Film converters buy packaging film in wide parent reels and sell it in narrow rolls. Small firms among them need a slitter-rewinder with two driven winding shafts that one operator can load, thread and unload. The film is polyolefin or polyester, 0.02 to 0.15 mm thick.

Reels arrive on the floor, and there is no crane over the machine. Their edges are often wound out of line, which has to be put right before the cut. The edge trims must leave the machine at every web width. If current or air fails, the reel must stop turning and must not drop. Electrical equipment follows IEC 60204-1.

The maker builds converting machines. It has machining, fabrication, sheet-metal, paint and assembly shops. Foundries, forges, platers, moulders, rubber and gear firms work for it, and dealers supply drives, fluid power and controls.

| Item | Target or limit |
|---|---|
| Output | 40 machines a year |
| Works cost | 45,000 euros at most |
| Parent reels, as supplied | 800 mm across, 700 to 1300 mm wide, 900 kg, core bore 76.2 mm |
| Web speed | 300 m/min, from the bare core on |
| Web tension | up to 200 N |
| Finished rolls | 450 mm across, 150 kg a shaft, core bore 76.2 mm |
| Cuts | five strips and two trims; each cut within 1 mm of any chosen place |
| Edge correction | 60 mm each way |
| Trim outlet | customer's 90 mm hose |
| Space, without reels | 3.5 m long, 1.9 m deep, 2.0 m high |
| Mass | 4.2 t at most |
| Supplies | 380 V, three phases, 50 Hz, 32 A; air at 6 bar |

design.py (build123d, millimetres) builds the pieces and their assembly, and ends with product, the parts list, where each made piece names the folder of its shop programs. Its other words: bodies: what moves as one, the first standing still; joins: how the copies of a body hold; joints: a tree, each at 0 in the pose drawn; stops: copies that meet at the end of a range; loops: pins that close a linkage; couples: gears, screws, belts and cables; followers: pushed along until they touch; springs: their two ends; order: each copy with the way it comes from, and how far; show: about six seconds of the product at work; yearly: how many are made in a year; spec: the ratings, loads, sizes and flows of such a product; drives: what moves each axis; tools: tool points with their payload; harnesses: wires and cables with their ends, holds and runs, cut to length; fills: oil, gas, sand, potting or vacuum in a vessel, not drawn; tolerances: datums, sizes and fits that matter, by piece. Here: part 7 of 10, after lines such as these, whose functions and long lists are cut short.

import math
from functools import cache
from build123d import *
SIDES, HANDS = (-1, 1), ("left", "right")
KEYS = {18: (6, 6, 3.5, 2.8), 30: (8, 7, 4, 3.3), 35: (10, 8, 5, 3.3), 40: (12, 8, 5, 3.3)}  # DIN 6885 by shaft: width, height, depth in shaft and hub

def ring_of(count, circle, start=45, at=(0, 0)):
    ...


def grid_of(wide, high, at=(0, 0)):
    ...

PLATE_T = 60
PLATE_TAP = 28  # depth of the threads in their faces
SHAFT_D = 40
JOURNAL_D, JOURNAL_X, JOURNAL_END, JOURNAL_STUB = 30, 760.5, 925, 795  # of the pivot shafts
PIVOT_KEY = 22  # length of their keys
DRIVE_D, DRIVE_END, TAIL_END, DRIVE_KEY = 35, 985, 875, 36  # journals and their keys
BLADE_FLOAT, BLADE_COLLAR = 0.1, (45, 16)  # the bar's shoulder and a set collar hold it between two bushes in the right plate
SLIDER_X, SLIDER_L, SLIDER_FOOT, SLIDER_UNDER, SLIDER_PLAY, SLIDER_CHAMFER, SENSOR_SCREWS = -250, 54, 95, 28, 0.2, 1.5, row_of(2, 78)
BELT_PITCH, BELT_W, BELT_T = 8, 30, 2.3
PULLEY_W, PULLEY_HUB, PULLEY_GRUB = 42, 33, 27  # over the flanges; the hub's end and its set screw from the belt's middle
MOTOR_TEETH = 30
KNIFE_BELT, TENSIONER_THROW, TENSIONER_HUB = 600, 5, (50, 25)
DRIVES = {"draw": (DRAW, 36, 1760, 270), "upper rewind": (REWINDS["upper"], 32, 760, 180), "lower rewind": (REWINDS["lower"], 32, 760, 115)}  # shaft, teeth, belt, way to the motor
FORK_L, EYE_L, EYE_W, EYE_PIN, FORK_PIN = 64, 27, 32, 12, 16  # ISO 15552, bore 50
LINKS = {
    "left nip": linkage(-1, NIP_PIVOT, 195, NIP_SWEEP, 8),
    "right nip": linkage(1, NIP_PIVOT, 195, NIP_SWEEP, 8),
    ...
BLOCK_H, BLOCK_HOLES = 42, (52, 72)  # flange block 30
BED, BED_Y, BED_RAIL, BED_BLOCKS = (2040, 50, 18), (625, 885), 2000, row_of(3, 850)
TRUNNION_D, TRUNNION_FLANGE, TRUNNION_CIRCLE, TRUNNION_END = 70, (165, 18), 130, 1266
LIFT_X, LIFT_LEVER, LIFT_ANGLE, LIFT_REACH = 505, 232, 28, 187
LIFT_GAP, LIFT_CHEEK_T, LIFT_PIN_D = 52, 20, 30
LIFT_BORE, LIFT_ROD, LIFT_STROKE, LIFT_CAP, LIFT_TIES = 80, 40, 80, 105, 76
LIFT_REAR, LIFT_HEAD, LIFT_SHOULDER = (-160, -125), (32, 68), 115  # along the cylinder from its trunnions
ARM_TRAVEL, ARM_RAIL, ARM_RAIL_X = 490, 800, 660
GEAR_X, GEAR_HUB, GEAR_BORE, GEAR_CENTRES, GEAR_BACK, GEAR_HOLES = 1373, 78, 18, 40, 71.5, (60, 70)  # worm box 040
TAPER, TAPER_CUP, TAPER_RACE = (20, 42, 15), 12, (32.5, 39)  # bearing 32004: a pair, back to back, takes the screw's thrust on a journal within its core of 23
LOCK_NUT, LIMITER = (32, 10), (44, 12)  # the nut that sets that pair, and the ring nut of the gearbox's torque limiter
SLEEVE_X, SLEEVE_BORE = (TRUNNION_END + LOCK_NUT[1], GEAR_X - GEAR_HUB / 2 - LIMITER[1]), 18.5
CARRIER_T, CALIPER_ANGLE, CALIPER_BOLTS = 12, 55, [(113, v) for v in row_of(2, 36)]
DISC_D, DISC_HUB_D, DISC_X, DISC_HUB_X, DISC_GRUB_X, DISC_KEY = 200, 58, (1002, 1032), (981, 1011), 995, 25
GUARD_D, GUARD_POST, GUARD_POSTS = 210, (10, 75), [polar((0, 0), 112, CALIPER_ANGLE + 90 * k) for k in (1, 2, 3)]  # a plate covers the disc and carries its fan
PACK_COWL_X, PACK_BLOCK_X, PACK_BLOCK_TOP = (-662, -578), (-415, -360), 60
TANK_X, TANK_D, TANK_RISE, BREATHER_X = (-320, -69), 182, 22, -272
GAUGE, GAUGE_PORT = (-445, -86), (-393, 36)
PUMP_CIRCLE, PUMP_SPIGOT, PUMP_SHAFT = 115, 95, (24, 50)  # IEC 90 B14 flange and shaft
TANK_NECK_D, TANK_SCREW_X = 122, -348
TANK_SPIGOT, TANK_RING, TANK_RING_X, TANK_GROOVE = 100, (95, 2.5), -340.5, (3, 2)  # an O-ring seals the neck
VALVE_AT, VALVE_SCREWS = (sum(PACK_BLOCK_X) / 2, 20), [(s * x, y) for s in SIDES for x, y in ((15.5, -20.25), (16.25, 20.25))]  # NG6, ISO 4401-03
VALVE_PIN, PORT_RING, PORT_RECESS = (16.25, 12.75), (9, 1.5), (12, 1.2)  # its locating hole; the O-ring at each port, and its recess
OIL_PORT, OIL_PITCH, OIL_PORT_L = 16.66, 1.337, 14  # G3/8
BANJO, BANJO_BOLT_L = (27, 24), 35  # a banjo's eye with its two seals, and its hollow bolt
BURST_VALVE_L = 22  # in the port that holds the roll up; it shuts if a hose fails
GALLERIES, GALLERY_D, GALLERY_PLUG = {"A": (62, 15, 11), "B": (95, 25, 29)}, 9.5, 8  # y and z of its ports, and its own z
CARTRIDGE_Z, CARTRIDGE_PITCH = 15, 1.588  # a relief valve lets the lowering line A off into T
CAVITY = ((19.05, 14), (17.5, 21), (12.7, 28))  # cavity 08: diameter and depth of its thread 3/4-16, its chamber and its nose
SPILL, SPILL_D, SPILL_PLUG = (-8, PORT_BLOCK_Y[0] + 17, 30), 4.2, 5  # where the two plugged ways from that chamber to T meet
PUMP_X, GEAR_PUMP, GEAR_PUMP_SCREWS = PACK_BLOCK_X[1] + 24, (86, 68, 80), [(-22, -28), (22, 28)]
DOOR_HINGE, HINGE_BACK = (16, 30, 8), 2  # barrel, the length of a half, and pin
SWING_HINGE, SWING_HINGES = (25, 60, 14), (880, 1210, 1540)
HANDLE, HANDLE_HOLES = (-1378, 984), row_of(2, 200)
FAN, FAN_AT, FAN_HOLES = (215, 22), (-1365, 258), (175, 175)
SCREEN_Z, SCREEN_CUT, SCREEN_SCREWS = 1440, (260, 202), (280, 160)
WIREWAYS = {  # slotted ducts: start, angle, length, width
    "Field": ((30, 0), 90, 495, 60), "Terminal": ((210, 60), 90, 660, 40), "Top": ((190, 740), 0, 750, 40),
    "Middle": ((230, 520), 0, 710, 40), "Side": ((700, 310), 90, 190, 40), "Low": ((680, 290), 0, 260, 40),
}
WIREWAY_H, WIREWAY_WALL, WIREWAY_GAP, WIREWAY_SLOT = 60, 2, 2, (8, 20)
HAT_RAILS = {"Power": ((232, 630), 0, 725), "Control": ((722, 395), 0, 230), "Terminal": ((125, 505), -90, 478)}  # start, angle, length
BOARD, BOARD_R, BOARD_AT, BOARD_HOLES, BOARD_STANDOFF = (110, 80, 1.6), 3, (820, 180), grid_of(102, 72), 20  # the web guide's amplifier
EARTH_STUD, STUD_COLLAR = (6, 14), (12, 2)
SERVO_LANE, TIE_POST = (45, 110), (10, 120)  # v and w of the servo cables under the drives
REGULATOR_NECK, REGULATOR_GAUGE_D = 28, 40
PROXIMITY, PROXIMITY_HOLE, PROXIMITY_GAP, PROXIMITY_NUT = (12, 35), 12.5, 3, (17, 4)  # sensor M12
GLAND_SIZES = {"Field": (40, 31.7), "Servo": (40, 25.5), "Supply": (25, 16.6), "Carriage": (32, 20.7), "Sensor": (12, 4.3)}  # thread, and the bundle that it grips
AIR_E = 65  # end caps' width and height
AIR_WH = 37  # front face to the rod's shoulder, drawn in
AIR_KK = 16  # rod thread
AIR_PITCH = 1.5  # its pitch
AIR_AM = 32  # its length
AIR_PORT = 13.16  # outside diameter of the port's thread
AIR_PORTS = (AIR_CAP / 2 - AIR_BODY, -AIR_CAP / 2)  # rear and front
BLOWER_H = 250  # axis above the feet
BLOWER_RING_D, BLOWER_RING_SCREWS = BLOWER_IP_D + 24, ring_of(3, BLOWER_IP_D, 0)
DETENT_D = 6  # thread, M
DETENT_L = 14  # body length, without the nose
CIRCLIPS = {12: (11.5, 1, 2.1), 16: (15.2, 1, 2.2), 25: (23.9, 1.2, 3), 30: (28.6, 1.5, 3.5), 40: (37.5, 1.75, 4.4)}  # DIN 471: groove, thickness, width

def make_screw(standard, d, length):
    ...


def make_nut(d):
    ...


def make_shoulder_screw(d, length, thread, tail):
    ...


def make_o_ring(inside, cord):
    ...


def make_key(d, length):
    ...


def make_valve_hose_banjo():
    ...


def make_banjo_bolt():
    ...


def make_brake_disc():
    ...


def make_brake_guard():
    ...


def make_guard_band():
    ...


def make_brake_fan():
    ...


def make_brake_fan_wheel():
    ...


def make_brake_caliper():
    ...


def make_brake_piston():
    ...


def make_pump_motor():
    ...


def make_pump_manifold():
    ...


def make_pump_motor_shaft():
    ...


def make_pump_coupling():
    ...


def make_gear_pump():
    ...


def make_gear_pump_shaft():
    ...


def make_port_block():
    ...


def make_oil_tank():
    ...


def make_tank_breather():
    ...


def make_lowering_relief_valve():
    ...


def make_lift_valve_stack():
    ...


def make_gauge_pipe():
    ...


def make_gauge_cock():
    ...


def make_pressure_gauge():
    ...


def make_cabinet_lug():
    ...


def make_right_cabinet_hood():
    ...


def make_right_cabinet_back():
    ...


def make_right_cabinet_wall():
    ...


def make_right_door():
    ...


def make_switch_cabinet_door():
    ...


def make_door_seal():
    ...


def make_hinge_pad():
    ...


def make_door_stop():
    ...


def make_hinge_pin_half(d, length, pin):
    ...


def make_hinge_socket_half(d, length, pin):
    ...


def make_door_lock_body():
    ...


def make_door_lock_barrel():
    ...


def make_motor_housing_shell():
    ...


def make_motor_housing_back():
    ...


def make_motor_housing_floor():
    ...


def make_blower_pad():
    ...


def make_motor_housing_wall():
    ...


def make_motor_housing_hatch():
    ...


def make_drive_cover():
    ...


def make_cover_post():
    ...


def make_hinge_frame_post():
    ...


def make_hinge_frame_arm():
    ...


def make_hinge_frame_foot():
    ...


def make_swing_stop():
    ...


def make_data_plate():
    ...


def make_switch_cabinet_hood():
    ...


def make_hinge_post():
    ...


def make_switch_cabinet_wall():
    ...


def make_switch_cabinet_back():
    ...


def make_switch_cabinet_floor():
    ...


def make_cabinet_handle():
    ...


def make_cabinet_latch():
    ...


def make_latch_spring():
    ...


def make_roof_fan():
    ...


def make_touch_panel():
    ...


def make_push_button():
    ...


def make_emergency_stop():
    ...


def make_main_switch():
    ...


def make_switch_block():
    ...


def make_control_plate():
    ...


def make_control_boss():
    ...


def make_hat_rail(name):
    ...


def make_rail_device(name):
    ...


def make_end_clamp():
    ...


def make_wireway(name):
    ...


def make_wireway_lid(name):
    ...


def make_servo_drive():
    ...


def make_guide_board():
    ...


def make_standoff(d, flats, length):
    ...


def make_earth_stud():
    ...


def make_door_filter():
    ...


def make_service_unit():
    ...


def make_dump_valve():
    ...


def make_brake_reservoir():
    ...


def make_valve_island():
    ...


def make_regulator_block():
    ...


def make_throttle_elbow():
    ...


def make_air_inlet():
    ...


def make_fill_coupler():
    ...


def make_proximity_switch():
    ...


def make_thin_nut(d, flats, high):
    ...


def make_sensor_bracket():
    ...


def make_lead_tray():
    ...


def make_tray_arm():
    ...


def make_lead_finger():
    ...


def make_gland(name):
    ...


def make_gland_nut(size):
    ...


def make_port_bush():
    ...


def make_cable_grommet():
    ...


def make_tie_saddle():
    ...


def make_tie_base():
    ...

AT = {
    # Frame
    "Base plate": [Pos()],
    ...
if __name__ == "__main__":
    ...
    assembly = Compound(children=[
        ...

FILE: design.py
        *[place * make_brake_disc() for place in AT["Brake disc"]],  # Brake disc
        *[place * make_key(DRIVE_D, DISC_KEY) for place in AT["Disc key"]],  # Disc key
        *[place * make_screw("ISO4026", 8, 10) for place in AT["Disc set screw"]],  # Disc set screw
        *[place * make_brake_caliper() for place in AT["Brake caliper"]],  # Brake caliper
        *[place * make_brake_piston() for place in AT["Brake piston"]],  # Brake piston
        *[place * make_standoff(6, *GUARD_POST) for place in AT["Guard post"]],  # Guard post
        *[place * make_brake_guard() for place in AT["Brake guard"]],  # Brake guard
        *[place * make_guard_band() for place in AT["Guard band"]],  # Guard band
        *[place * make_screw("ISO7380", 6, 12) for place in AT["Brake guard screw"]],  # Brake guard screw
        *[place * make_brake_fan() for place in AT["Brake fan"]],  # Brake fan
        *[place * make_brake_fan_wheel() for place in AT["Brake fan wheel"]],  # Brake fan wheel
        *[place * make_screw("ISO4762", 4, 45) for place in AT["Brake fan screw"]],  # Brake fan screw
        *[place * make_pump_motor() for place in AT["Pump motor"]],  # Pump motor
        *[place * make_pump_motor_shaft() for place in AT["Pump motor shaft"]],  # Pump motor shaft
        *[place * make_pump_coupling() for place in AT["Pump coupling"]],  # Pump coupling
        *[place * make_pump_manifold() for place in AT["Pump manifold"]],  # Pump manifold
        *[place * make_screw("ISO4762", 8, 55) for place in AT["Manifold screw"]],  # Manifold screw
        *[place * make_gear_pump() for place in AT["Gear pump"]],  # Gear pump
        *[place * make_gear_pump_shaft() for place in AT["Gear pump shaft"]],  # Gear pump shaft
        *[place * make_screw("ISO4762", 8, 100) for place in AT["Gear pump screw"]],  # Gear pump screw
        *[place * make_oil_tank() for place in AT["Oil tank"]],  # Oil tank
        *[place * make_o_ring(*TANK_RING) for place in AT["Tank O-ring"]],  # Tank O-ring
        *[place * make_screw("ISO4017", 6, 20) for place in AT["Tank screw"]],  # Tank screw
        *[place * make_tank_breather() for place in AT["Tank breather"]],  # Tank breather
        *[place * make_port_block() for place in AT["Port block"]],  # Port block
        *[place * make_o_ring(*PORT_RING) for place in AT["Port O-ring"]],  # Port O-ring
        *[place * make_screw("ISO4026", 12, GALLERY_PLUG) for place in AT["Gallery plug"]],  # Gallery plug
        *[place * make_screw("ISO4026", 5, SPILL_PLUG) for place in AT["Spill plug"]],  # Spill plug
        *[place * make_lowering_relief_valve() for place in AT["Lowering relief valve"]],  # Lowering relief valve
        *[place * make_valve_hose_banjo() for place in AT["Valve hose banjo"]],  # Valve hose banjo
        *[place * make_banjo_bolt() for place in AT["Banjo bolt"]],  # Banjo bolt
        *[place * make_lift_valve_stack() for place in AT["Lift valve stack"]],  # Lift valve stack
        *[place * make_screw("ISO4762", 5, 120) for place in AT["Valve screw"]],  # Valve screw
        *[place * make_gauge_pipe() for place in AT["Gauge pipe"]],  # Gauge pipe
        *[place * make_gauge_cock() for place in AT["Gauge cock"]],  # Gauge cock
        *[place * make_pressure_gauge() for place in AT["Pressure gauge"]],  # Pressure gauge
        *[place * make_screw("ISO4017", 8, 25) for place in AT["Pump screw"]],  # Pump screw
        *[place * make_cabinet_lug() for place in AT["Cabinet lug"]],  # Cabinet lug
        *[place * make_screw("ISO4762", 8, 16) for place in AT["Cabinet screw"]],  # Cabinet screw
        *[place * make_right_cabinet_hood() for place in AT["Right cabinet hood"]],  # Right cabinet hood
        *[place * make_right_cabinet_back() for place in AT["Right cabinet back"]],  # Right cabinet back
        *[place * make_right_cabinet_wall() for place in AT["Right cabinet wall"]],  # Right cabinet wall
        *[place * make_right_door() for place in AT["Right door"]],  # Right door
        *[place * make_switch_cabinet_door() for place in AT["Switch cabinet door"]],  # Switch cabinet door
        *[place * make_door_stop() for place in AT["Door stop"]],  # Door stop
        *[place * make_door_seal() for place in AT["Door seal"]],  # Door seal
        *[place * make_hinge_pad() for place in AT["Hinge pad"]],  # Hinge pad
        *[place * make_hinge_pin_half(*DOOR_HINGE) for place in AT["Hinge pin half"]],  # Hinge pin half
        *[place * make_hinge_socket_half(*DOOR_HINGE) for place in AT["Hinge socket half"]],  # Hinge socket half
        *[place * make_hinge_pin_half(*SWING_HINGE) for place in AT["Heavy hinge pin half"]],  # Heavy hinge pin half
        *[place * make_hinge_socket_half(*SWING_HINGE) for place in AT["Heavy hinge socket half"]],  # Heavy hinge socket half
        *[place * make_door_lock_body() for place in AT["Door lock body"]],  # Door lock body
        *[place * make_door_lock_barrel() for place in AT["Door lock barrel"]],  # Door lock barrel
        *[place * make_screw("ISO7380", 4, 8) for place in AT["Door lock screw"]],  # Door lock screw
        *[place * make_motor_housing_shell() for place in AT["Motor housing shell"]],  # Motor housing shell
        *[place * make_motor_housing_back() for place in AT["Motor housing back"]],  # Motor housing back
        *[place * make_motor_housing_floor() for place in AT["Motor housing floor"]],  # Motor housing floor
        *[place * make_blower_pad() for place in AT["Blower pad"]],  # Blower pad
        *[place * make_motor_housing_wall() for place in AT["Motor housing wall"]],  # Motor housing wall
        *[place * make_motor_housing_hatch() for place in AT["Motor housing hatch"]],  # Motor housing hatch
        *[place * make_drive_cover() for place in AT["Drive cover"]],  # Drive cover
        *[place * make_cover_post() for place in AT["Cover post"]],  # Cover post
        *[place * make_hinge_frame_post() for place in AT["Hinge frame post"]],  # Hinge frame post
        *[place * make_hinge_frame_arm() for place in AT["Hinge frame arm"]],  # Hinge frame arm
        *[place * make_hinge_frame_foot() for place in AT["Hinge frame foot"]],  # Hinge frame foot
        *[place * make_screw("ISO4762", 12, 40) for place in AT["Hinge frame screw"]],  # Hinge frame screw
        *[place * make_swing_stop() for place in AT["Swing stop"]],  # Swing stop
        *[place * make_data_plate() for place in AT["Data plate"]],  # Data plate
        *[place * make_screw("ISO7380", 4, 6) for place in AT["Panel screw"]],  # Panel screw
        *[place * make_switch_cabinet_hood() for place in AT["Switch cabinet hood"]],  # Switch cabinet hood
        *[place * make_hinge_post() for place in AT["Hinge post"]],  # Hinge post
        *[place * make_switch_cabinet_wall() for place in AT["Switch cabinet wall"]],  # Switch cabinet wall
        *[place * make_switch_cabinet_back() for place in AT["Switch cabinet back"]],  # Switch cabinet back
        *[place * make_switch_cabinet_floor() for place in AT["Switch cabinet floor"]],  # Switch cabinet floor
        *[place * make_cabinet_handle() for place in AT["Cabinet handle"]],  # Cabinet handle
        *[place * make_screw("ISO4762", 8, 16) for place in AT["Handle screw"]],  # Handle screw
        *[place * make_cabinet_latch() for place in AT["Cabinet latch"]],  # Cabinet latch
        *[place * make_latch_spring() for place in AT["Latch spring"]],  # Latch spring
        *[place * make_shoulder_screw(8, 12, 6, 11) for place in AT["Latch pivot"]],  # Latch pivot
        *[place * make_nut(6) for place in AT["Latch nut"]],  # Latch nut
        *[place * make_screw("ISO4762", 6, 10) for place in AT["Latch keeper"]],  # Latch keeper
        *[place * make_roof_fan() for place in AT["Roof fan"]],  # Roof fan
        *[place * make_screw("ISO7380", 5, 12) for place in AT["Roof fan screw"]],  # Roof fan screw
        *[place * make_touch_panel() for place in AT["Touch panel"]],  # Touch panel
        *[place * make_push_button() for place in AT["Push button"]],  # Push button
        *[place * make_push_button() for place in AT["Halt button"]],  # Halt button
        *[place * make_emergency_stop() for place in AT["Emergency stop"]],  # Emergency stop
        *[place * make_main_switch() for place in AT["Main switch"]],  # Main switch
        *[place * make_thin_nut(22, 27, 6) for place in AT["Panel nut"]],  # Panel nut
        *[place * make_switch_block() for place in AT["Switch block"]],  # Switch block
        *[place * make_screw("ISO4026", 5, 8) for place in AT["Switch block screw"]],  # Switch block screw
        *[place * make_door_filter() for place in AT["Door filter"]],  # Door filter
        *[place * make_control_boss() for place in AT["Control boss"]],  # Control boss
        *[place * make_control_plate() for place in AT["Control plate"]],  # Control plate
        *[place * make_screw("ISO4762", 8, 16) for place in AT["Control plate screw"]],  # Control plate screw
        *[place * make_hat_rail("Power") for place in AT["Power rail"]],  # Power rail
        *[place * make_hat_rail("Control") for place in AT["Control rail"]],  # Control rail
        *[place * make_hat_rail("Terminal") for place in AT["Terminal rail"]],  # Terminal rail
        *[place * make_screw("ISO7380", 5, 8) for place in AT["Rail and duct screw"]],  # Rail and duct screw
        *[place * make_end_clamp() for place in AT["End clamp"]],  # End clamp
        *[place * make_rail_device("Main breaker") for place in AT["Main breaker"]],  # Main breaker
        *[place * make_rail_device("Supply breaker") for place in AT["Supply breaker"]],  # Supply breaker
        *[place * make_rail_device("Drive breaker") for place in AT["Drive breaker"]],  # Drive breaker
        *[place * make_rail_device("Motor breaker") for place in AT["Motor breaker"]],  # Motor breaker
        *[place * make_rail_device("Safety contactor") for place in AT["Safety contactor"]],  # Safety contactor
        *[place * make_rail_device("Motor starter") for place in AT["Motor starter"]],  # Motor starter
        *[place * make_rail_device("Power supply") for place in AT["Power supply"]],  # Power supply
        *[place * make_rail_device("Fuse module") for place in AT["Fuse module"]],  # Fuse module
        *[place * make_rail_device("Cooling spacer") for place in AT["Cooling spacer"]],  # Cooling spacer
        *[place * make_rail_device("Safety controller") for place in AT["Safety controller"]],  # Safety controller
        *[place * make_rail_device("PLC") for place in AT["PLC"]],  # PLC
        *[place * make_rail_device("Earth bar") for place in AT["Earth bar"]],  # Earth bar
        *[place * make_rail_device("Terminal block 2") for place in AT["Terminal block 2"]],  # Terminal block 2
        *[place * make_rail_device("Terminal block 3") for place in AT["Terminal block 3"]],  # Terminal block 3
        *[place * make_rail_device("Terminal block 4") for place in AT["Terminal block 4"]],  # Terminal block 4
        *[place * make_rail_device("Terminal block 8") for place in AT["Terminal block 8"]],  # Terminal block 8
        *[place * make_servo_drive() for place in AT["Servo drive"]],  # Servo drive
        *[place * make_screw("ISO7380", 5, 12) for place in AT["Servo drive screw"]],  # Servo drive screw
        *[place * make_standoff(3, 5.5, BOARD_STANDOFF) for place in AT["Board standoff"]],  # Board standoff
        *[place * make_guide_board() for place in AT["Guide board"]],  # Guide board
        *[place * make_screw("ISO4762", 3, 8) for place in AT["Board screw"]],  # Board screw
        *[place * make_wireway("Field") for place in AT["Field wiring duct"]],  # Field wiring duct
        *[place * make_wireway("Terminal") for place in AT["Terminal wiring duct"]],  # Terminal wiring duct
        *[place * make_wireway("Top") for place in AT["Top wiring duct"]],  # Top wiring duct
        *[place * make_wireway("Middle") for place in AT["Middle wiring duct"]],  # Middle wiring duct
        *[place * make_wireway("Side") for place in AT["Side wiring duct"]],  # Side wiring duct
        *[place * make_wireway("Low") for place in AT["Low wiring duct"]],  # Low wiring duct
        *[place * make_wireway_lid("Field") for place in AT["Field duct lid"]],  # Field duct lid
        *[place * make_wireway_lid("Terminal") for place in AT["Terminal duct lid"]],  # Terminal duct lid
        *[place * make_wireway_lid("Top") for place in AT["Top duct lid"]],  # Top duct lid
        *[place * make_wireway_lid("Middle") for place in AT["Middle duct lid"]],  # Middle duct lid
        *[place * make_wireway_lid("Side") for place in AT["Side duct lid"]],  # Side duct lid
        *[place * make_wireway_lid("Low") for place in AT["Low duct lid"]],  # Low duct lid
        *[place * make_standoff(6, *TIE_POST) for place in AT["Tie post"]],  # Tie post
        *[place * make_screw("ISO4017", 6, 12) for place in AT["Earth screw"]],  # Earth screw
        *[place * make_earth_stud() for place in AT["Earth stud"]],  # Earth stud
        *[place * make_nut(6) for place in AT["Earth nut"]],  # Earth nut
        *[place * make_air_inlet() for place in AT["Air inlet"]],  # Air inlet
        *[place * make_fill_coupler() for place in AT["Fill coupler"]],  # Fill coupler
        *[place * make_thin_nut(22, 27, 6) for place in AT["Bulkhead nut"]],  # Bulkhead nut
        *[place * make_service_unit() for place in AT["Air service unit"]],  # Air service unit
        *[place * make_screw("ISO4762", 6, 16) for place in AT["Service unit screw"]],  # Service unit screw
        *[place * make_dump_valve() for place in AT["Dump valve"]],  # Dump valve
        *[place * make_valve_island() for place in AT["Valve island"]],  # Valve island
        *[place * make_screw("ISO4762", 6, 55) for place in AT["Valve island screw"]],  # Valve island screw
        *[place * make_brake_reservoir() for place in AT["Brake reservoir"]],  # Brake reservoir
        *[place * make_regulator_block() for place in AT["Regulator block"]],  # Regulator block
        *[place * make_thin_nut(REGULATOR_NECK, 32, 6) for place in AT["Regulator nut"]],  # Regulator nut
        *[place * make_throttle_elbow() for place in AT["Throttle elbow"]],  # Throttle elbow
        *[place * make_proximity_switch() for place in AT["Interlock switch"]],  # Interlock switch
        *[place * make_proximity_switch() for place in AT["Arm limit switch"]],  # Arm limit switch
        *[place * make_proximity_switch() for place in AT["Pulse sensor"]],  # Pulse sensor
        *[place * make_thin_nut(PROXIMITY[0], *PROXIMITY_NUT) for place in AT["Sensor nut"]],  # Sensor nut
        *[place * make_sensor_bracket() for place in AT["Sensor bracket"]],  # Sensor bracket
        *[place * make_lead_tray() for place in AT["Lead tray"]],  # Lead tray
        *[place * make_tray_arm() for place in AT["Tray arm"]],  # Tray arm
        *[place * make_lead_finger() for place in AT["Lead finger"]],  # Lead finger
        *[place * make_screw("ISO7380", 4, 8) for place in AT["Finger screw"]],  # Finger screw
        *[place * make_gland("Field") for place in AT["Field gland"]],  # Field gland
        *[place * make_gland("Servo") for place in AT["Servo gland"]],  # Servo gland
        *[place * make_gland("Supply") for place in AT["Supply gland"]],  # Supply gland
        *[place * make_gland("Carriage") for place in AT["Carriage gland"]],  # Carriage gland
        *[place * make_gland("Sensor") for place in AT["Sensor gland"]],  # Sensor gland
        *[place * make_gland_nut(40) for place in AT["Gland nut M40"]],  # Gland nut M40
        *[place * make_gland_nut(32) for place in AT["Gland nut M32"]],  # Gland nut M32
        *[place * make_gland_nut(25) for place in AT["Gland nut M25"]],  # Gland nut M25
        *[place * make_gland_nut(12) for place in AT["Gland nut M12"]],  # Gland nut M12
        *[place * make_cable_grommet() for place in AT["Cable grommet"]],  # Cable grommet
        *[place * make_port_bush() for place in AT["Port bush"]],  # Port bush
        *[place * make_tie_saddle() for place in AT["Tie saddle"]],  # Tie saddle
        *[place * make_screw("ISO7380", 6, 12) for place in AT["Tie saddle screw"]],  # Tie saddle screw
        *[place * make_tie_base() for place in AT["Tie base"]],  # Tie base
    ])

# The product
S235, S355, DC01, C45, CRMO = "mild steel S235", "structural steel S355", "steel DC01", "steel C45", "alloy steel 42CrMo4"
ALUMINIUM, STAINLESS, GALVANISED = "aluminium 6061-T6", "stainless steel 304", "galvanised steel DX51D"
CREAM, SILVER, MOTOR_GREY = "#e9eae2 paint", "#c6cad1 paint", "#9ba1b3 paint"
BLACKENED, GREY_STEEL, HARD_ANODISED, DARK_POLISHED = "blackened steel", "#66666a steel", "#625c52 anodised aluminium", "#6b655c stainless steel"
BLACK_ANODISED = "#1e2024 anodised aluminium"
SERVO = "AC servo motor 180 flange, 4.4 kW, 1500 rpm"
AIR_CYLINDER = "ISO air cylinder 50 x 50 with rear eye, magnetic piston, 1178 N at 6 bar"
AIR_VALVES = "valve island 24 V 14 W: five 5/2 solenoid valves on supply plates for three remote regulators, three pilot check plates, one normally open proportional pressure valve behind a check valve"
AIR_REGULATORS = "panel manifold of three precision air regulators with gauges, 0.1 to 6 bar, common feed"
ROD_FORK = "rod clevis ISO 8140 M16x1.5 with pin"
FLANGED_BUSH = "flanged sintered bronze bush 30 x 38 x 30"
TENSION_PULLEY = "tension pulley HTD 8M, 30 teeth, 30 mm belt, with its bearing on an eccentric hub, throw 5"
TAPER_BEARING = "taper roller bearing 32004, 20 x 42 x 15"
COOLING_FAN = "axial fan with brushless motor and finger guard, 120 x 120 x 38, 24 V 7 W, 185 m3/h"
FLANGE_UNIT = "flanged bearing unit UCF207, shaft 35, bolts 92 apart"
BLOWER = "centrifugal blower 400 with motor, 400 V 1.1 kW, 520 m3/h at 3400 Pa"
GUIDE_ACTUATOR = "web guide ball screw actuator with DC motor, position transmitter and end switches, 24 V 100 W, 3000 N, stroke 150"
LIFT_CYLINDER = "tie rod hydraulic cylinder 80/40 x 80 with trunnions, 140 bar"
LEAD_SCREW = "trapezoidal lead screw Tr30x6 with machined end and flanged bronze nut"
GEAR_MOTOR = "worm gear motor, gearbox 040 with torque limiter set to 16 N m, ratio 10, bore 18, IEC 71, 0.37 kW, 1370 rpm, 400 V"
PUMP_MOTOR = "power pack motor IEC 90S B34, 400 V 1.1 kW, 1400 rpm"
OIL_PUMP = "gear pump group 1, 2.6 cm3, 3.7 l/min, with suction strainer"
CALIPER = "disc brake caliper with two air cylinders of bore 45, 60 N m on a disc of 200 x 30 at 6 bar"
PLUNGER = "ball plunger M6 x 14, slot, steel, 7 to 14 N"
HINGE, HEAVY_HINGE = (f"weld-on lift-off hinge {d} x {2 * length}" for d, length, _ in (DOOR_HINGE, SWING_HINGE))
LOCK = "cabinet cam lock with key, plate 28 x 88"
INDUCTIVE = "inductive proximity switch M12 x 35 with M8 socket, 4 mm, 1 kHz, PNP 24 V"
PITCHES = {3: 0.5, 4: 0.7, 5: 0.8, 6: 1, 8: 1.25, 10: 1.5, 12: 1.75, 16: 2}


def thread(male, d, start, end, pitch=None):
    return {"male": male, "d": d, "pitch": pitch or PITCHES[d], "from": start, "to": end}


def tapped(d, places, start, end):
    return [thread(False, d, (*p, start), (*p, end)) for p in places]


def post_threads(s):
    return [thread(False, 16, (s * PLATE_T, *link["post"]), (s * (PLATE_T - PLATE_TAP), *link["post"])) for link in LINKS.values() if link["s"] == s]


def hose_end():
    return bought("hydraulic hose end, elbow G3/8 with ferrule", "brass", "steel", 160, [thread(True, OIL_PORT, (0, 0, 0), (0, 0, -11), OIL_PITCH)])


def burst_valve():
    ends = [thread(True, OIL_PORT, (0, 0, 0), (0, 0, -11), OIL_PITCH), thread(False, OIL_PORT, (0, 0, BURST_VALVE_L), (0, 0, BURST_VALVE_L - OIL_PORT_L), OIL_PITCH)]
    return bought("hose burst valve G3/8, male and female, 350 bar, shuts at 5 l/min", "brass", "steel", 75, ends)


def oil_port(span):
    return thread(False, OIL_PORT, (0, LIFT_CAP / 2, sum(span) / 2), (0, LIFT_CAP / 2 - OIL_PORT_L, sum(span) / 2), OIL_PITCH)

def manifold_threads():
    x, z = GAUGE_PORT
    neck = [thread(False, 6, (TANK_SCREW_X, s * TANK_SPIGOT / 2, 0), (TANK_SCREW_X, s * 38, 0)) for s in SIDES]
    pump = [thread(False, 8, (PUMP_X, *p), (PUMP_X - 20, *p)) for p in GEAR_PUMP_SCREWS]
    return [*neck, *pump, thread(False, 10, (x, -56, z), (x, -46, z), 1), *tapped(5, [(VALVE_AT[0] + u, VALVE_AT[1] + v) for u, v in VALVE_SCREWS], PACK_BLOCK_TOP, PACK_BLOCK_TOP - 14)]


def made(material, finish, **more):
    return {"material": material, "finish": finish, **more}


def painted(material=S235, **more):
    return made(material, CREAM, **more)


def bought(name, finish=None, material=None, grams=None, threads=None):
    return {word: value for word, value in dict(bought=name, finish=finish, material=material, grams=grams, threads=threads).items() if value}


def circlip(d):
    return bought(f"shaft circlip DIN 471 {d} x {CIRCLIPS[d][1]}", BLACKENED, "spring steel") | {"flexible": True}


def grease_nipple():
    return bought("short lubricating nipple M6, cone head", "zinc steel", "zinc steel", 3.1, [thread(True, 6, (0, 0, -5.5), (0, 0, 0))])


def key(d, length):
    return bought(f"parallel key DIN 6885 A {KEYS[d][0]} x {KEYS[d][1]} x {length}", "steel", C45)


def pulley(teeth):
    return bought(f"timing pulley HTD 8M, {teeth} teeth, {BELT_W} mm belt, bore {DRIVE_D}, keyway", BLACKENED, "steel", threads=[thread(False, 8, (0, -30, PULLEY_GRUB), (0, -DRIVE_D / 2, PULLEY_GRUB))])


def belt(length):
    return bought(f"timing belt HTD 8M, {BELT_W} wide, endless, {length} long", "black rubber", "rubber CR")


def rail_name(length):
    return f"profile rail and carriage 30, flanged, {length} long, 38.7 kN"


def rail_block(length):
    return bought(rail_name(length), BLACKENED, "bearing steel", 1090, tapped(10, grid_of(*BLOCK_HOLES), BLOCK_H, BLOCK_H - 16))


def shoulder_screw(d, length, size, tail):
    return bought(f"shoulder screw ISO 7379 {d} x {length}, M{size}", "zinc steel", "steel", threads=[thread(True, size, (0, 0, -length), (0, 0, -length - tail))])


def device(name, finish):
    return bought(name, finish, "PA6", 70, [thread(True, 22, (0, 0, 0), (0, 0, -14), 1)])


def rail_device(name, grams, finish="light grey plastic"):
    return bought(name, finish, "PA6-GF30 V0", grams)


def hat_rail(name):
    return bought(f"top-hat DIN rail 35 x 7.5, cut to {HAT_RAILS[name][2]}", "zinc steel", "steel")


def wireway(name, kind):
    return bought(f"{kind} {WIREWAYS[name][3]} x {WIREWAY_H}, cut to {WIREWAYS[name][2] - 2 * WIREWAY_GAP}", "grey plastic", "PVC")


def standoff(d, length):
    ends = [thread(True, d, (0, 0, 0), (0, 0, -2 * d)), thread(False, d, (0, 0, length), (0, 0, length - 3 * d))]
    return bought(f"hexagon spacer bolt M{d} x {length}, male and female", "zinc steel", "steel", threads=ends)


def thin_nut(d, pitch, high):
    return bought(f"thin back nut M{d} x {pitch}", "nickel", "brass", threads=[thread(False, d, (0, 0, 0), (0, 0, high), pitch)])


def bulkhead(name):
    return bought(name, "nickel", "brass", threads=[thread(True, 22, (0, 0, 0), (0, 0, -14), 1)])


def proximity(name):
    return bought(name, "nickel", "brass", 22, [thread(True, PROXIMITY[0], (0, 0, 0), (0, 0, -PROXIMITY[1]), 1)])


def gland(name):
    size, grip = GLAND_SIZES[name]
    return bought(f"strain relief gland, thread {size} x 1.5, with an insert for {grip} across", "black plastic", "PA6", threads=[thread(True, size, (0, 0, 0), (0, 0, -12), 1.5)])


PIECES = {
    # Frame
    "Base plate": painted(),
    "Foot": painted(),
    "Levelling screw": bought("ISO4017 M16x35", CREAM),
    "Base beam": painted(),
    "Rail bed": painted(),
    "Left side plate": painted(threads=post_threads(-1)),
    "Right side plate": painted(threads=post_threads(1)),
    "Side plate screw": bought("ISO4762 M20x70"),
    "Side plate dowel": bought("pull dowel pin ISO 8735 12 x 60", "steel", "hardened steel"),
    "Tie tube": painted(),
    "Tie flange": painted(),
    "Tie bolt": bought("ISO4017 M12x40", CREAM),
    # Idlers
    "Idler tube": made(ALUMINIUM, HARD_ANODISED),
    "Roller plug": made(ALUMINIUM, HARD_ANODISED),
    "Roller bearing outer ring": bought("BEARING 6008"),
    "Roller bearing inner ring": bought("BEARING 6008"),
    "Roller circlip": circlip(40),
    "Idler shaft": made(C45, GREY_STEEL),
    "Idler screw": shoulder_screw(20, 70, 16, 22),
    "Carriage idler shaft": made(C45, GREY_STEEL),
    "Carriage idler screw": shoulder_screw(20, 30, 16, 22),
    # Nip, draw and knife rollers
    "Pivot bush": bought(FLANGED_BUSH, "bronze", "sintered bronze"),
    "Nip shaft": made(C45, "chrome"),
    "Lever stub": made(C45, GREY_STEEL),
    "Tail stub": made(C45, GREY_STEEL),
    "Stub pin": bought("hardened dowel pin ISO 8734 8 x 40", "steel", "hardened steel"),
    "Nip arm": made(S235, GREY_STEEL),
    "Nip clamp screw": bought("ISO4762 M8x60", "zinc steel"),
    "Arm key": key(SHAFT_D, PIVOT_KEY),
    "Arm set screw": bought("ISO4026 M8x16"),
    "Nip axle": made(C45, BLACKENED),
    "Axle screw": shoulder_screw(16, 40, 12, 18),
    "Nip core": made(S235, BLACKENED),
    "Nip cover": made("rubber NBR", "#3b3e46 rubber"),
    "Draw roller": made(S355, "chrome"),
    "Grooved roller": made(S355, "chrome"),
    "Drive journal": made(S355, "steel"),
    "Tail journal": made(S355, "steel"),
    "Flange unit housing": bought(FLANGE_UNIT, "green paint", "cast iron", 1284),
    "Flange unit inner ring": bought(FLANGE_UNIT, "bright steel", "bearing steel 100Cr6", 216),
    "Flange unit screw": bought("ISO4762 M12x35"),
    # Slitting and trim
    "Blade bar": made(C45, "chrome"),
    "Thrust bush": bought(FLANGED_BUSH, "bronze", "sintered bronze"),
    "Blade bar collar": bought("set collar DIN 705 A 30", BLACKENED, "steel", threads=[thread(False, 8, *[(0, -d / 2, BLADE_COLLAR[1] / 2) for d in (BLADE_COLLAR[0], JOURNAL_D)])]),
    "Collar set screw": bought("ISO4026 M8x10"),
    "Blade holder": made(ALUMINIUM, BLACK_ANODISED),
    "Razor blade": bought("three-hole slitter razor blade 43 x 22 x 0.3", "steel", "stainless steel 420"),
    "Blade clamp": made(S235, BLACKENED),
    "Blade screw": bought("ISO4762 M4x12"),
    "Holder strap": made(C45, BLACKENED),
    "Strap screw": bought("ISO4762 M5x25"),
    "Left trim tube": made(STAINLESS, DARK_POLISHED),
    "Middle trim tube": made(STAINLESS, DARK_POLISHED),
    "Right trim tube": made(STAINLESS, DARK_POLISHED),
    "Trim sleeve": made(S235, BLACKENED),
    "Trim baffle": made(STAINLESS, DARK_POLISHED),
    "Small trim baffle": made(STAINLESS, DARK_POLISHED),
    "Trim guide": made(STAINLESS, DARK_POLISHED),
    "Trim collar": made(STAINLESS, DARK_POLISHED),
    "Trim collar screw": bought("ISO4026 M6x10"),
    "Trim grommet": bought("rubber grommet for a pipe of 89 in a hole of 110", "black rubber", "rubber EPDM"),
    "Blower scroll": bought(BLOWER, "blue paint", "mild steel sheet", 14000, [thread(False, 5, (x, 0, BLOWER_H + z), (x, 9, BLOWER_H + z)) for x, z in BLOWER_RING_SCREWS]),
    "Blower motor": bought(BLOWER, "grey paint", "aluminium and steel", 9500),
    "Blower wheel": bought(BLOWER, "zinc steel", "mild steel sheet", 5000),
    "Blower guard": made(GALVANISED, "zinc steel"),
    "Cover screw": bought("ISO7380 M5x8"),
    "Blower screw": bought("ISO4017 M8x16"),
    "Blower flange": painted(),
    "Blower spigot": painted(),
    "Blower flange screw": bought("ISO4762 M6x16"),
    "Blower flange nut": bought("ISO4032 M6"),
    "Trim duct": bought("flexible duct hose, bore 100", "grey plastic", "TPU", 1050),
    "Duct clip": bought("worm drive hose clip 90 to 110", "stainless steel", STAINLESS),
    # Web guide sensor
    "Sensor rule": made(C45, GREY_STEEL),
    "Rule screw": bought("ISO4762 M8x40"),
    "Sensor slider": made(ALUMINIUM, BLACK_ANODISED),
    "Guide sensor": bought("photoelectric edge and line sensor 24 V", "black plastic", "aluminium", 250, tapped(4, [(x, -23) for x in SENSOR_SCREWS], 0, -10)),
    "Sensor screw": bought("ISO4762 M4x16"),
    "Slider thumb screw": bought("knurled thumb screw DIN 464 M6 x 16", BLACKENED, "steel", threads=[thread(True, 6, (0, 0, 0), (0, 0, -16))]),
    # Rewinds
    "Chuck housing": made(C45, "chrome"),
    "Chuck housing screw": bought("ISO4762 M8x30"),
    "Chuck bearing outer ring": bought("BEARING 6008"),
    "Chuck bearing inner ring": bought("BEARING 6008"),
    "Spindle circlip": circlip(40),
    "Drive spindle": made(CRMO, "steel"),
    "Tail spindle": made(CRMO, "steel"),
    "Chuck ring": made(C45, "chrome"),
    "Ring pin": bought("hardened dowel pin ISO 8734 8 x 30", "steel", "hardened steel"),
    "Ring dog screw": bought("dog point set screw ISO 4028 M8 x 20, with thread lock", BLACKENED, "steel", threads=[thread(True, 8, (0, 0, 0), (0, 0, -16))]),
    "Ring detent": bought(PLUNGER, BLACKENED, "mild steel", 2.36, [thread(True, DETENT_D, (0, 0, -DETENT_L), (0, 0, 0))]),
    "Ring detent ball": bought(PLUNGER, "hardened steel", "hardened steel", 0.175),
    "Air shaft tube": made(C45, "chrome"),
    "Long lug bar": made(ALUMINIUM, BLACK_ANODISED),
    "Short lug bar": made(ALUMINIUM, BLACK_ANODISED),
    "Lug spring": bought("air shaft leaf spring 64 x 8 x 0.4", BLACKENED, "spring steel") | {"flexible": True},
    "Air shaft bladder": bought("rubber bladder hose 40 x 34, 8 bar", "black rubber", "rubber NR"),
    "Bladder plug": made(ALUMINIUM, "aluminium"),
    "Bladder ferrule": bought("hose crimp ferrule 18 long, crimped to 40", "stainless steel", STAINLESS),
    "Plug O-ring": bought("ORING 13x1.5"),
    "Air shaft journal": made(CRMO, "chrome"),
    "Journal screw": bought("ISO10642 M8x16"),
    "Air shaft valve": bought("air shaft fill valve M10x1", "brass", "brass", threads=[thread(True, 10, (0, 0, 0), (0, 0, -18), 1)]),
    "Lay-on shaft": made(C45, GREY_STEEL),
    "Lay-on arm": made(ALUMINIUM, HARD_ANODISED),
    "Lay-on axle": made(C45, BLACKENED),
    "Lay-on core": made(ALUMINIUM, "aluminium"),
    "Lay-on cover": made("rubber NBR", "black rubber"),
    "Lay-on bearing outer ring": bought("BEARING 6005"),
    "Lay-on bearing inner ring": bought("BEARING 6005"),
    "Lay-on circlip": circlip(25),
    # Belt drives
    "Servo housing": bought(SERVO, "black paint", "aluminium and steel", 15660),
    "Servo shaft": bought(SERVO, "steel", C45, 2340),
    "Servo screw": bought("ISO4762 M12x30"),
    "Motor plate": made(S235, "zinc steel"),
    "Motor post": made(S235, "zinc steel"),
    "Motor post screw": bought("ISO4017 M12x150"),
    "Motor pulley": pulley(MOTOR_TEETH),
    "Draw pulley": pulley(DRIVES["draw"][1]),
    "Rewind pulley": pulley(DRIVES["upper rewind"][1]),
    "Knife pulley": pulley(MOTOR_TEETH),
    "Pulley key": key(DRIVE_D, DRIVE_KEY),
    "Pulley set screw": bought("ISO4026 M8x12"),
    "Draw belt": belt(DRIVES["draw"][2]),
    "Rewind belt": belt(DRIVES["upper rewind"][2]),
    "Knife belt": belt(KNIFE_BELT),
    "Tension hub": bought(TENSION_PULLEY, "steel", "steel"),
    "Tension pulley": bought(TENSION_PULLEY, BLACKENED, "steel"),
    "Tension screw": bought("ISO4017 M12x170"),
    # Air cylinders
    "Air cylinder body": bought(AIR_CYLINDER, "anodised aluminium", "aluminium", 1150, [thread(False, AIR_PORT, (0, AIR_E / 2, z), (0, AIR_E / 2 - 10, z), OIL_PITCH) for z in AIR_PORTS]),
    "Air cylinder rod": bought(AIR_CYLINDER, "chrome", C45, 490, [thread(True, AIR_KK, (0, 0, AIR_WH), (0, 0, AIR_WH + AIR_AM), AIR_PITCH)]),
    "Rod fork": bought(ROD_FORK, "zinc steel", "steel", threads=[thread(False, AIR_KK, (0, 0, -FORK_L), (0, 0, -32), AIR_PITCH)]),
    "Fork pin": bought(ROD_FORK, "zinc steel", "steel"),
    "Fork circlip": circlip(FORK_PIN),
    "Pivot lever": made(S235, BLACKENED),
    "Lever key": key(JOURNAL_D, PIVOT_KEY),
    "Lever set screw": bought("ISO4026 M8x12"),
    "Cylinder post": made(C45, BLACKENED, threads=[thread(True, 16, (0, 0, 0), (0, 0, -22))]),
    "Post circlip": circlip(EYE_PIN),
    # Unwind carriage
    "Carriage rail": bought(rail_name(BED_RAIL), BLACKENED, "bearing steel", 8940),
    "Carriage rail screw": bought("ISO4762 M8x30"),
    "Carriage block": rail_block(BED_RAIL),
    "Carriage block screw": bought("ISO4762 M10x35"),
    "Carriage floor": painted(),
    "Carriage wall": painted(),
    "Carriage rib": painted(),
    "Splice table": painted(),
    "Idler bracket": painted(),
    "Pedestal": painted(),
    "Carriage stop": painted(),
    "Stop plate": painted(),
    "Carriage stop bolt": bought("ISO4017 M10x35", CREAM),
    "Buffer pad": painted(),
    "Buffer": bought("polyurethane buffer 50 x 18 with stud M10", "grey plastic", "steel and polyurethane", 75, [thread(True, 10, (0, 0, 0), (0, 0, -28))]),
    "Guide actuator case": bought(GUIDE_ACTUATOR, "#2e3038 paint", "aluminium and steel", 3600),
    "Guide actuator tube": bought(GUIDE_ACTUATOR, "anodised aluminium", "aluminium", 1900),
    "Guide actuator cap": bought(GUIDE_ACTUATOR, "#2e3038 paint", "aluminium", 90),
    "Guide actuator rod": bought(GUIDE_ACTUATOR, "chrome", "steel", 900),
    "Actuator anchor": made(S235, BLACKENED),
    "Anchor screw": bought("ISO4762 M10x35"),
    "Actuator clevis": made(S235, BLACKENED),
    "Clevis screw": bought("ISO4762 M8x30"),
    "Actuator pin": shoulder_screw(12, 30, 10, 16),
    "Push plate": painted(),
    "Push arm": painted(),
    "Push arm bolt": bought("ISO4017 M10x35", CREAM),
    # Swing frame and roll lift
    "Swing beam": painted(S355),
    "Swing cheek": painted(S355),
    "Swing bush": made("bronze CuSn12", "bronze"),
    "Swing trunnion": painted(C45),
    "Trunnion screw": bought("ISO4762 M10x35", CREAM),
    "Grease nipple": grease_nipple(),
    "Trunnion plug": bought("ISO4026 M6x6"),
    "Lift lever": painted(S355),
    "Lift pin": made(CRMO, BLACKENED),
    "Lift pin circlip": circlip(LIFT_PIN_D),
    "Lift rod eye": bought("cylinder rod eye M30x1.5 for a pin of 30", BLACKENED, "steel", threads=[thread(False, 30, (0, 0, LIFT_SHOULDER - LIFT_REACH), (0, 0, LIFT_SHOULDER - LIFT_REACH + 40), 1.5)]),
    "Lift cylinder barrel": bought(LIFT_CYLINDER, "#1453b0 paint", "steel"),
    "Lift cylinder cap": bought(LIFT_CYLINDER, BLACKENED, "steel", threads=[oil_port(LIFT_REAR)]),
    "Lift cylinder head": bought(LIFT_CYLINDER, BLACKENED, "steel", threads=[oil_port(LIFT_HEAD), *tapped(12, grid_of(LIFT_TIES, LIFT_TIES), *LIFT_HEAD)]),
    "Lift cylinder trunnion": bought(LIFT_CYLINDER, BLACKENED, "steel"),
    "Lift cylinder tie rod": bought(LIFT_CYLINDER, "zinc steel", "steel", threads=[thread(True, 12, (0, 0, LIFT_HEAD[0]), (0, 0, LIFT_HEAD[1]))]),
    "Lift cylinder rod": bought(LIFT_CYLINDER, "chrome", "steel", threads=[thread(True, 30, (0, 0, LIFT_SHOULDER), (0, 0, LIFT_SHOULDER + 35), 1.5)]),
    "Cylinder bracket": made(S235, GREY_STEEL),
    "Bracket foot": made(S235, GREY_STEEL),
    "Bracket gusset": made(S235, GREY_STEEL),
    "Cylinder bracket screw": bought("ISO4762 M10x35", "zinc steel"),
    "Burst valve": burst_valve(),
    "Hose elbow": hose_end(),
    # Unwind arms
    "Arm rail": bought(rail_name(ARM_RAIL), "ground steel", "bearing steel", 3576),
    "Arm rail screw": bought("ISO4762 M8x25"),
    "Arm block": rail_block(ARM_RAIL),
    "Arm saddle": painted(S355),
    "Saddle screw": bought("ISO4762 M10x40"),
    "Unwind arm": painted(S355),
    "Arm gusset": painted(S355),
    "Nut bracket": made(S355, BLACKENED),
    "Nut bracket screw": bought("ISO4762 M16x45"),
    "Arm nut": bought(LEAD_SCREW, "bronze", "bronze CuSn12"),
    "Arm nut screw": bought("ISO4762 M6x25"),
    "Arm lead screw": bought(LEAD_SCREW, "steel", C45, threads=[thread(True, TAPER[0], (0, 0, TRUNNION_END - 2), (0, 0, SLEEVE_X[0] - 1), 1), *tapped(6, [(0, 0)], GEAR_X + GEAR_HUB / 2 - 2, GEAR_X + GEAR_HUB / 2 - 20)]),
    "Lead screw bearing outer ring": bought(TAPER_BEARING, "ground steel", "bearing steel 100Cr6", 33),
    "Lead screw bearing inner ring": bought(TAPER_BEARING, "ground steel", "bearing steel 100Cr6", 65),
    "Bearing lock nut": bought("precision lock nut M20 x 1, 32 x 10, radial screws", BLACKENED, CRMO, 35, [thread(False, TAPER[0], (0, 0, 0), (0, 0, LOCK_NUT[1]), 1)]),
    "Screw sleeve": made(S235, BLACKENED),
    "Gear key": key(GEAR_BORE, 50),
    "Screw washer": made(S235, BLACKENED),
    "Gear end screw": bought("ISO4762 M6x20"),
    "Gear motor case": bought(GEAR_MOTOR, MOTOR_GREY, "aluminium", 1900),
    "Gear motor hollow shaft": bought(GEAR_MOTOR, BLACKENED, "cast iron and bronze", 310),
    "Gear motor stator": bought(GEAR_MOTOR, MOTOR_GREY, "aluminium and steel", 6200),
    "Gear motor cowl": bought(GEAR_MOTOR, "black plastic", "PP", 200),
    "Gearbox bracket": painted(S355),
    "Gearbox spacer": painted(),
    "Gearbox screw": bought("ISO4762 M6x65"),
    "Gearbox nut": bought("ISO4032 M6"),
    "Cable trunk": made(DC01, "black paint"),
    "Trunk screw": bought("ISO7380 M5x12"),
    "Unwind housing": made("cast iron", "black paint"),
    "Unwind housing screw": bought("ISO4762 M12x40"),
    "Unwind front bearing outer ring": bought("BEARING 6210"),
    "Unwind front bearing inner ring": bought("BEARING 6210"),
    "Unwind rear bearing outer ring": bought("BEARING 6008"),
    "Unwind rear bearing inner ring": bought("BEARING 6008"),
    "Unwind spindle": made(CRMO, "steel"),
    "Core chuck": made(C45, "chrome"),
    "Core chuck screw": bought("ISO4762 M10x25"),
    "Brake carrier": made(S235, "black paint"),
    "Brake screw": bought("ISO4762 M8x25"),
    "Brake disc": made("cast iron", BLACKENED),
    "Disc key": key(DRIVE_D, DISC_KEY),
    "Disc set screw": bought("ISO4026 M8x10"),
    "Brake caliper": bought(CALIPER, "black paint", "cast iron", 750, tapped(8, CALIPER_BOLTS, 0, 16)),
    "Brake piston": bought(CALIPER, BLACKENED, "steel with friction lining", 70),
    "Guard post": standoff(6, GUARD_POST[1]),
    "Brake guard": made(DC01, "black paint"),
    "Guard band": made(DC01, "black paint"),
    "Brake guard screw": bought("ISO7380 M6x12"),
    "Brake fan": bought(COOLING_FAN, "black paint", "aluminium", 230),
    "Brake fan wheel": bought(COOLING_FAN, "black plastic", "PA6-GF30", 110),
    "Brake fan screw": bought("ISO4762 M4x45"),
    # Oil power pack
    "Pump motor": bought(PUMP_MOTOR, SILVER, "aluminium and steel", 12000, [thread(False, 8, (PACK_BLOCK_X[0], *p), (PACK_BLOCK_X[0] - 16, *p)) for p in ring_of(4, PUMP_CIRCLE)]),
    "Pump motor shaft": bought(PUMP_MOTOR, "steel", C45, 750),
    "Pump coupling": bought("pump coupling, keyed bore 24 to tang 5", BLACKENED, "steel", 340),
    "Pump manifold": bought("power pack manifold with relief valve 70 bar and check valve", "aluminium", "aluminium", 2500, manifold_threads()),
    "Manifold screw": bought("ISO4762 M8x55"),
    "Gear pump": bought(OIL_PUMP, "aluminium", "aluminium and steel", 1200),
    "Gear pump shaft": bought(OIL_PUMP, "steel", "steel", 80),
    "Gear pump screw": bought("ISO4762 M8x100"),
    "Oil tank": bought("power pack oil tank, 6 l, with level gauge", SILVER, "steel sheet", 2800, [thread(False, 20, (BREATHER_X, 0, TANK_D / 2 + 12), (BREATHER_X, 0, TANK_D / 2), 1.5)]),
    "Tank O-ring": bought("ORING 95x2.5"),
    "Tank screw": bought("ISO4017 M6x20"),
    "Tank breather": bought("filler breather M20x1.5", "#7a2530 plastic", "PA6", 40, [thread(True, 20, (0, 0, 0), (0, 0, -10), 1.5)]),
    "Port block": made(ALUMINIUM, BLACK_ANODISED),
    "Port O-ring": bought("ORING 9x1.5"),
    "Gallery plug": bought("sealing plug DIN 906 M12x1.5", "zinc steel", "steel", 5, [thread(True, 12, (0, 0, 0), (0, 0, -GALLERY_PLUG), 1.5)]),
    "Spill plug": bought("sealing plug M5 with sealant", "zinc steel", "steel", 0.6, [thread(True, 5, (0, 0, 0), (0, 0, -SPILL_PLUG))]),
    "Lowering relief valve": bought("direct acting relief valve, cartridge 08, 20 l/min, set and sealed at 25 bar", BLACKENED, "steel", 120, [thread(True, CAVITY[0][0], (0, 0, 0), (0, 0, -11), CARTRIDGE_PITCH)]),
    "Valve hose banjo": bought("hydraulic hose end, banjo G3/8 with ferrule and two bonded seals", "brass", "steel", 140),
    "Banjo bolt": bought("hollow banjo bolt G3/8 x 35", "brass", "steel", 65, [thread(True, OIL_PORT, (0, 0, 15 - BANJO_BOLT_L), (0, 0, -BANJO_BOLT_L), OIL_PITCH)]),
    "Lift valve stack": bought("NG6 valve stack: 4/3 solenoid valve 24 V 30 W, pilot check 4:1 and throttle", BLACKENED, "cast iron", 4200),
    "Valve screw": bought("valve stack screw M5 x 120, 12.9", BLACKENED, "steel", threads=[thread(True, 5, (0, 0, -98), (0, 0, -120))]),
    "Gauge pipe": bought("gauge elbow union M10x1", "brass", "steel", 120, [thread(True, 10, (GAUGE_PORT[0], -56, GAUGE_PORT[1]), (GAUGE_PORT[0], -48, GAUGE_PORT[1]), 1), thread(True, 10, (*GAUGE, 58), (*GAUGE, 66), 1)]),
    "Gauge cock": bought("gauge isolator cock M10x1", BLACKENED, "steel", 250, [thread(False, 10, (0, 0, z), (0, 0, z + 10), 1) for z in (0, 42)]),
    "Pressure gauge": bought("oil-filled pressure gauge 63, 160 bar, M10x1", "stainless steel", "stainless steel", 220, [thread(True, 10, (0, 0, 0), (0, 0, -8), 1)]),
    "Pump screw": bought("ISO4017 M8x25", "zinc steel"),
    # Cabinets
    "Cabinet lug": painted(),
    "Cabinet screw": bought("ISO4762 M8x16"),
    "Right cabinet hood": painted(DC01),
    "Right cabinet back": painted(DC01),
    "Right cabinet wall": painted(DC01),
    "Right door": painted(DC01),
    "Switch cabinet door": painted(DC01),
    "Door stop": painted(DC01),
    "Door seal": bought("self-adhesive hollow sponge door seal 15 x 18, EPDM, 3.7 m", "black rubber", "EPDM foam", 260) | {"flexible": True},
    "Hinge pad": painted(),
    "Hinge pin half": bought(HINGE, CREAM, S235),
    "Hinge socket half": bought(HINGE, CREAM, S235),
    "Heavy hinge pin half": bought(HEAVY_HINGE, CREAM, S235),
    "Heavy hinge socket half": bought(HEAVY_HINGE, CREAM, S235),
    "Door lock body": bought(LOCK, "chrome", "zinc"),
    "Door lock barrel": bought(LOCK, "chrome", "brass"),
    "Door lock screw": bought("ISO7380 M4x8", "zinc steel"),
    "Motor housing shell": painted(DC01),
    "Motor housing back": painted(DC01),
    "Motor housing floor": painted(),
    "Blower pad": painted(),
    "Motor housing wall": painted(DC01),
    "Motor housing hatch": painted(DC01),
    "Drive cover": painted(DC01),
    "Cover post": painted(),
    "Hinge frame post": painted(),
    "Hinge frame arm": painted(),
    "Hinge frame foot": painted(),
    "Hinge frame screw": bought("ISO4762 M12x40"),
    "Swing stop": painted(),
    "Data plate": made("aluminium 5052-H32", "anodised aluminium"),
    "Panel screw": bought("ISO7380 M4x6"),
    "Switch cabinet hood": painted(DC01),
    "Hinge post": painted(),
    "Switch cabinet wall": painted(DC01),
    "Switch cabinet back": painted(DC01),
    "Switch cabinet floor": painted(DC01),
    "Cabinet handle": bought("bow handle, holes M8 200 apart", "black plastic", "PA6-GF30", threads=[thread(False, 8, (x, 0, 0), (x, -16, 0)) for x in HANDLE_HOLES]),
    "Handle screw": bought("ISO4762 M8x16"),
    "Cabinet latch": made(ALUMINIUM, BLACK_ANODISED),
    "Latch spring": bought("disc spring DIN 2093 C, 16 x 8.2 x 0.4, 154 N", BLACKENED, "spring steel 51CrV4", 0.47) | {"flexible": True},
    "Latch pivot": shoulder_screw(8, 12, 6, 11),
    "Latch nut": bought("ISO4032 M6"),
    "Latch keeper": bought("ISO4762 M6x10"),
    "Roof fan": bought("cabinet roof fan with filter 215 x 215, 24 V 20 W", "light grey plastic", "ABS", 1300, tapped(5, grid_of(*FAN_HOLES), 0, 12)),
    "Roof fan screw": bought("ISO7380 M5x12"),
    "Touch panel": bought("touch panel 10 inch with screwed bezel, 24 V 10 W", "black plastic", "PC-ABS", 1200, [thread(False, 4, (x, 0, z), (x, 5, z)) for x, z in grid_of(*SCREEN_SCREWS)]),
    "Push button": device("push button 22 mm, 1 NO, 24 V", "green plastic"),
    "Halt button": device("push button 22 mm, 1 NC, 24 V", "red plastic"),
    "Emergency stop": device("emergency stop button 22 mm, 40 mm head, 2 NC", "red plastic"),
    "Main switch": device("lockable main switch 22 mm, 3 poles, 400 V 40 A", "red plastic"),
    "Panel nut": bought("panel device nut M22x1", "black plastic", "PA6", threads=[thread(False, 22, (0, 0, 0), (0, 0, 6), 1)]),
    "Switch block": bought("contact block for the main switch, 3 poles and earth terminal, 400 V 40 A", "dark grey plastic", "PA6", 260, [thread(False, 5, (17, 0, -36), (10, 0, -36))]),
    "Switch block screw": bought("ISO4026 M5x8"),
    "Door filter": bought("snap-in air inlet grille with filter mat, 204 x 204", "light grey plastic", "ABS", 380),
    # Controls
    "Control boss": painted(),
    "Control plate": made(GALVANISED, "zinc steel"),
    "Control plate screw": bought("ISO4762 M8x16"),
    "Power rail": hat_rail("Power"),
    "Control rail": hat_rail("Control"),
    "Terminal rail": hat_rail("Terminal"),
    "Rail and duct screw": bought("ISO7380 M5x8"),
    "End clamp": rail_device("end clamp clip for a 35 mm rail, 9.5 wide", 14),
    "Main breaker": rail_device("circuit breaker 3-pole C32 400 V, twin terminals for 2 x 10 mm2", 330),
    "Supply breaker": rail_device("circuit breaker 2-pole C6 400 V", 220),
    "Drive breaker": rail_device("circuit breaker 3-pole C16 400 V, twin terminals for 2 x 10 mm2", 330),
    "Motor breaker": rail_device("circuit breaker 3-pole D10 400 V", 330),
    "Safety contactor": rail_device("contactor 3-pole 32 A with mirror contact and a make contact for 24 V 6 A, coil 24 V DC", 530),
    "Motor starter": rail_device("reversing motor starter with overload relay, 400 V 0.6 to 3 A, control 24 V", 220),
    "Power supply": rail_device("rail power supply 400 V to 24 V 20 A 480 W", 1000),
    "Fuse module": rail_device("electronic fuse 24 V, six channels set to 6, 2, 4, 2, 2 and 2 A", 190),
    "Cooling spacer": rail_device("half-module spacer for a 35 mm rail", 20),
    "Safety controller": rail_device("safety relay controller 24 V, 16 safe inputs, 6 safe outputs of 2 A with delay", 480, "yellow plastic"),
    "PLC": rail_device("PLC 24 V with motion bus and Ethernet, 24 in, 20 out of 2 A in groups with their own supply, analogue in and out", 750, "dark grey plastic"),
    "Earth bar": rail_device("earth bar for a 35 mm rail, 10 ways, 16 mm2", 210, "green plastic"),
    "Terminal block 2": rail_device("rail terminal block 2.5 mm2 24 A, 2 ways", 16),
    "Terminal block 3": rail_device("rail terminal block 2.5 mm2 24 A, 3 ways", 24),
    "Terminal block 4": rail_device("rail terminal block 2.5 mm2 24 A, 4 ways", 32),
    "Terminal block 8": rail_device("rail terminal block 2.5 mm2 24 A, 8 ways", 64),
    "Servo drive": bought("book servo drive with side heat sink, safe torque off and brake resistor, 400 V 17 A 5 kW", "dark grey plastic", "PC-ABS", 5500),
    "Servo drive screw": bought("ISO7380 M5x12"),
    "Board standoff": standoff(3, BOARD_STANDOFF),
    "Guide board": made("FR4", "green plastic"),
    "Board screw": bought("ISO4762 M3x8"),
    "Field wiring duct": wireway("Field", "slotted wiring duct"),
    "Terminal wiring duct": wireway("Terminal", "slotted wiring duct"),
    "Top wiring duct": wireway("Top", "slotted wiring duct"),
    "Middle wiring duct": wireway("Middle", "slotted wiring duct"),
    "Side wiring duct": wireway("Side", "slotted wiring duct"),
    "Low wiring duct": wireway("Low", "slotted wiring duct"),
    "Field duct lid": wireway("Field", "lid for a wiring duct"),
    "Terminal duct lid": wireway("Terminal", "lid for a wiring duct"),
    "Top duct lid": wireway("Top", "lid for a wiring duct"),
    "Middle duct lid": wireway("Middle", "lid for a wiring duct"),
    "Side duct lid": wireway("Side", "lid for a wiring duct"),
    "Low duct lid": wireway("Low", "lid for a wiring duct"),
    "Tie post": standoff(6, TIE_POST[1]),
    "Earth screw": bought("ISO4017 M6x12"),
    "Earth stud": bought("weld-on earth stud M6 x 12 with collar", "copper", S235, threads=[thread(True, EARTH_STUD[0], (0, 0, STUD_COLLAR[1]), (0, 0, EARTH_STUD[1]))]),
    "Earth nut": bought("ISO4032 M6"),
    # Air circuit
    "Air inlet": bulkhead("bulkhead elbow with coupling nipple DN 7.2, for tube 10"),
    "Fill coupler": bulkhead("self-closing bulkhead coupling DN 7.2 for the air shafts' fill gun, for tube 8"),
    "Bulkhead nut": thin_nut(22, 1, 6),
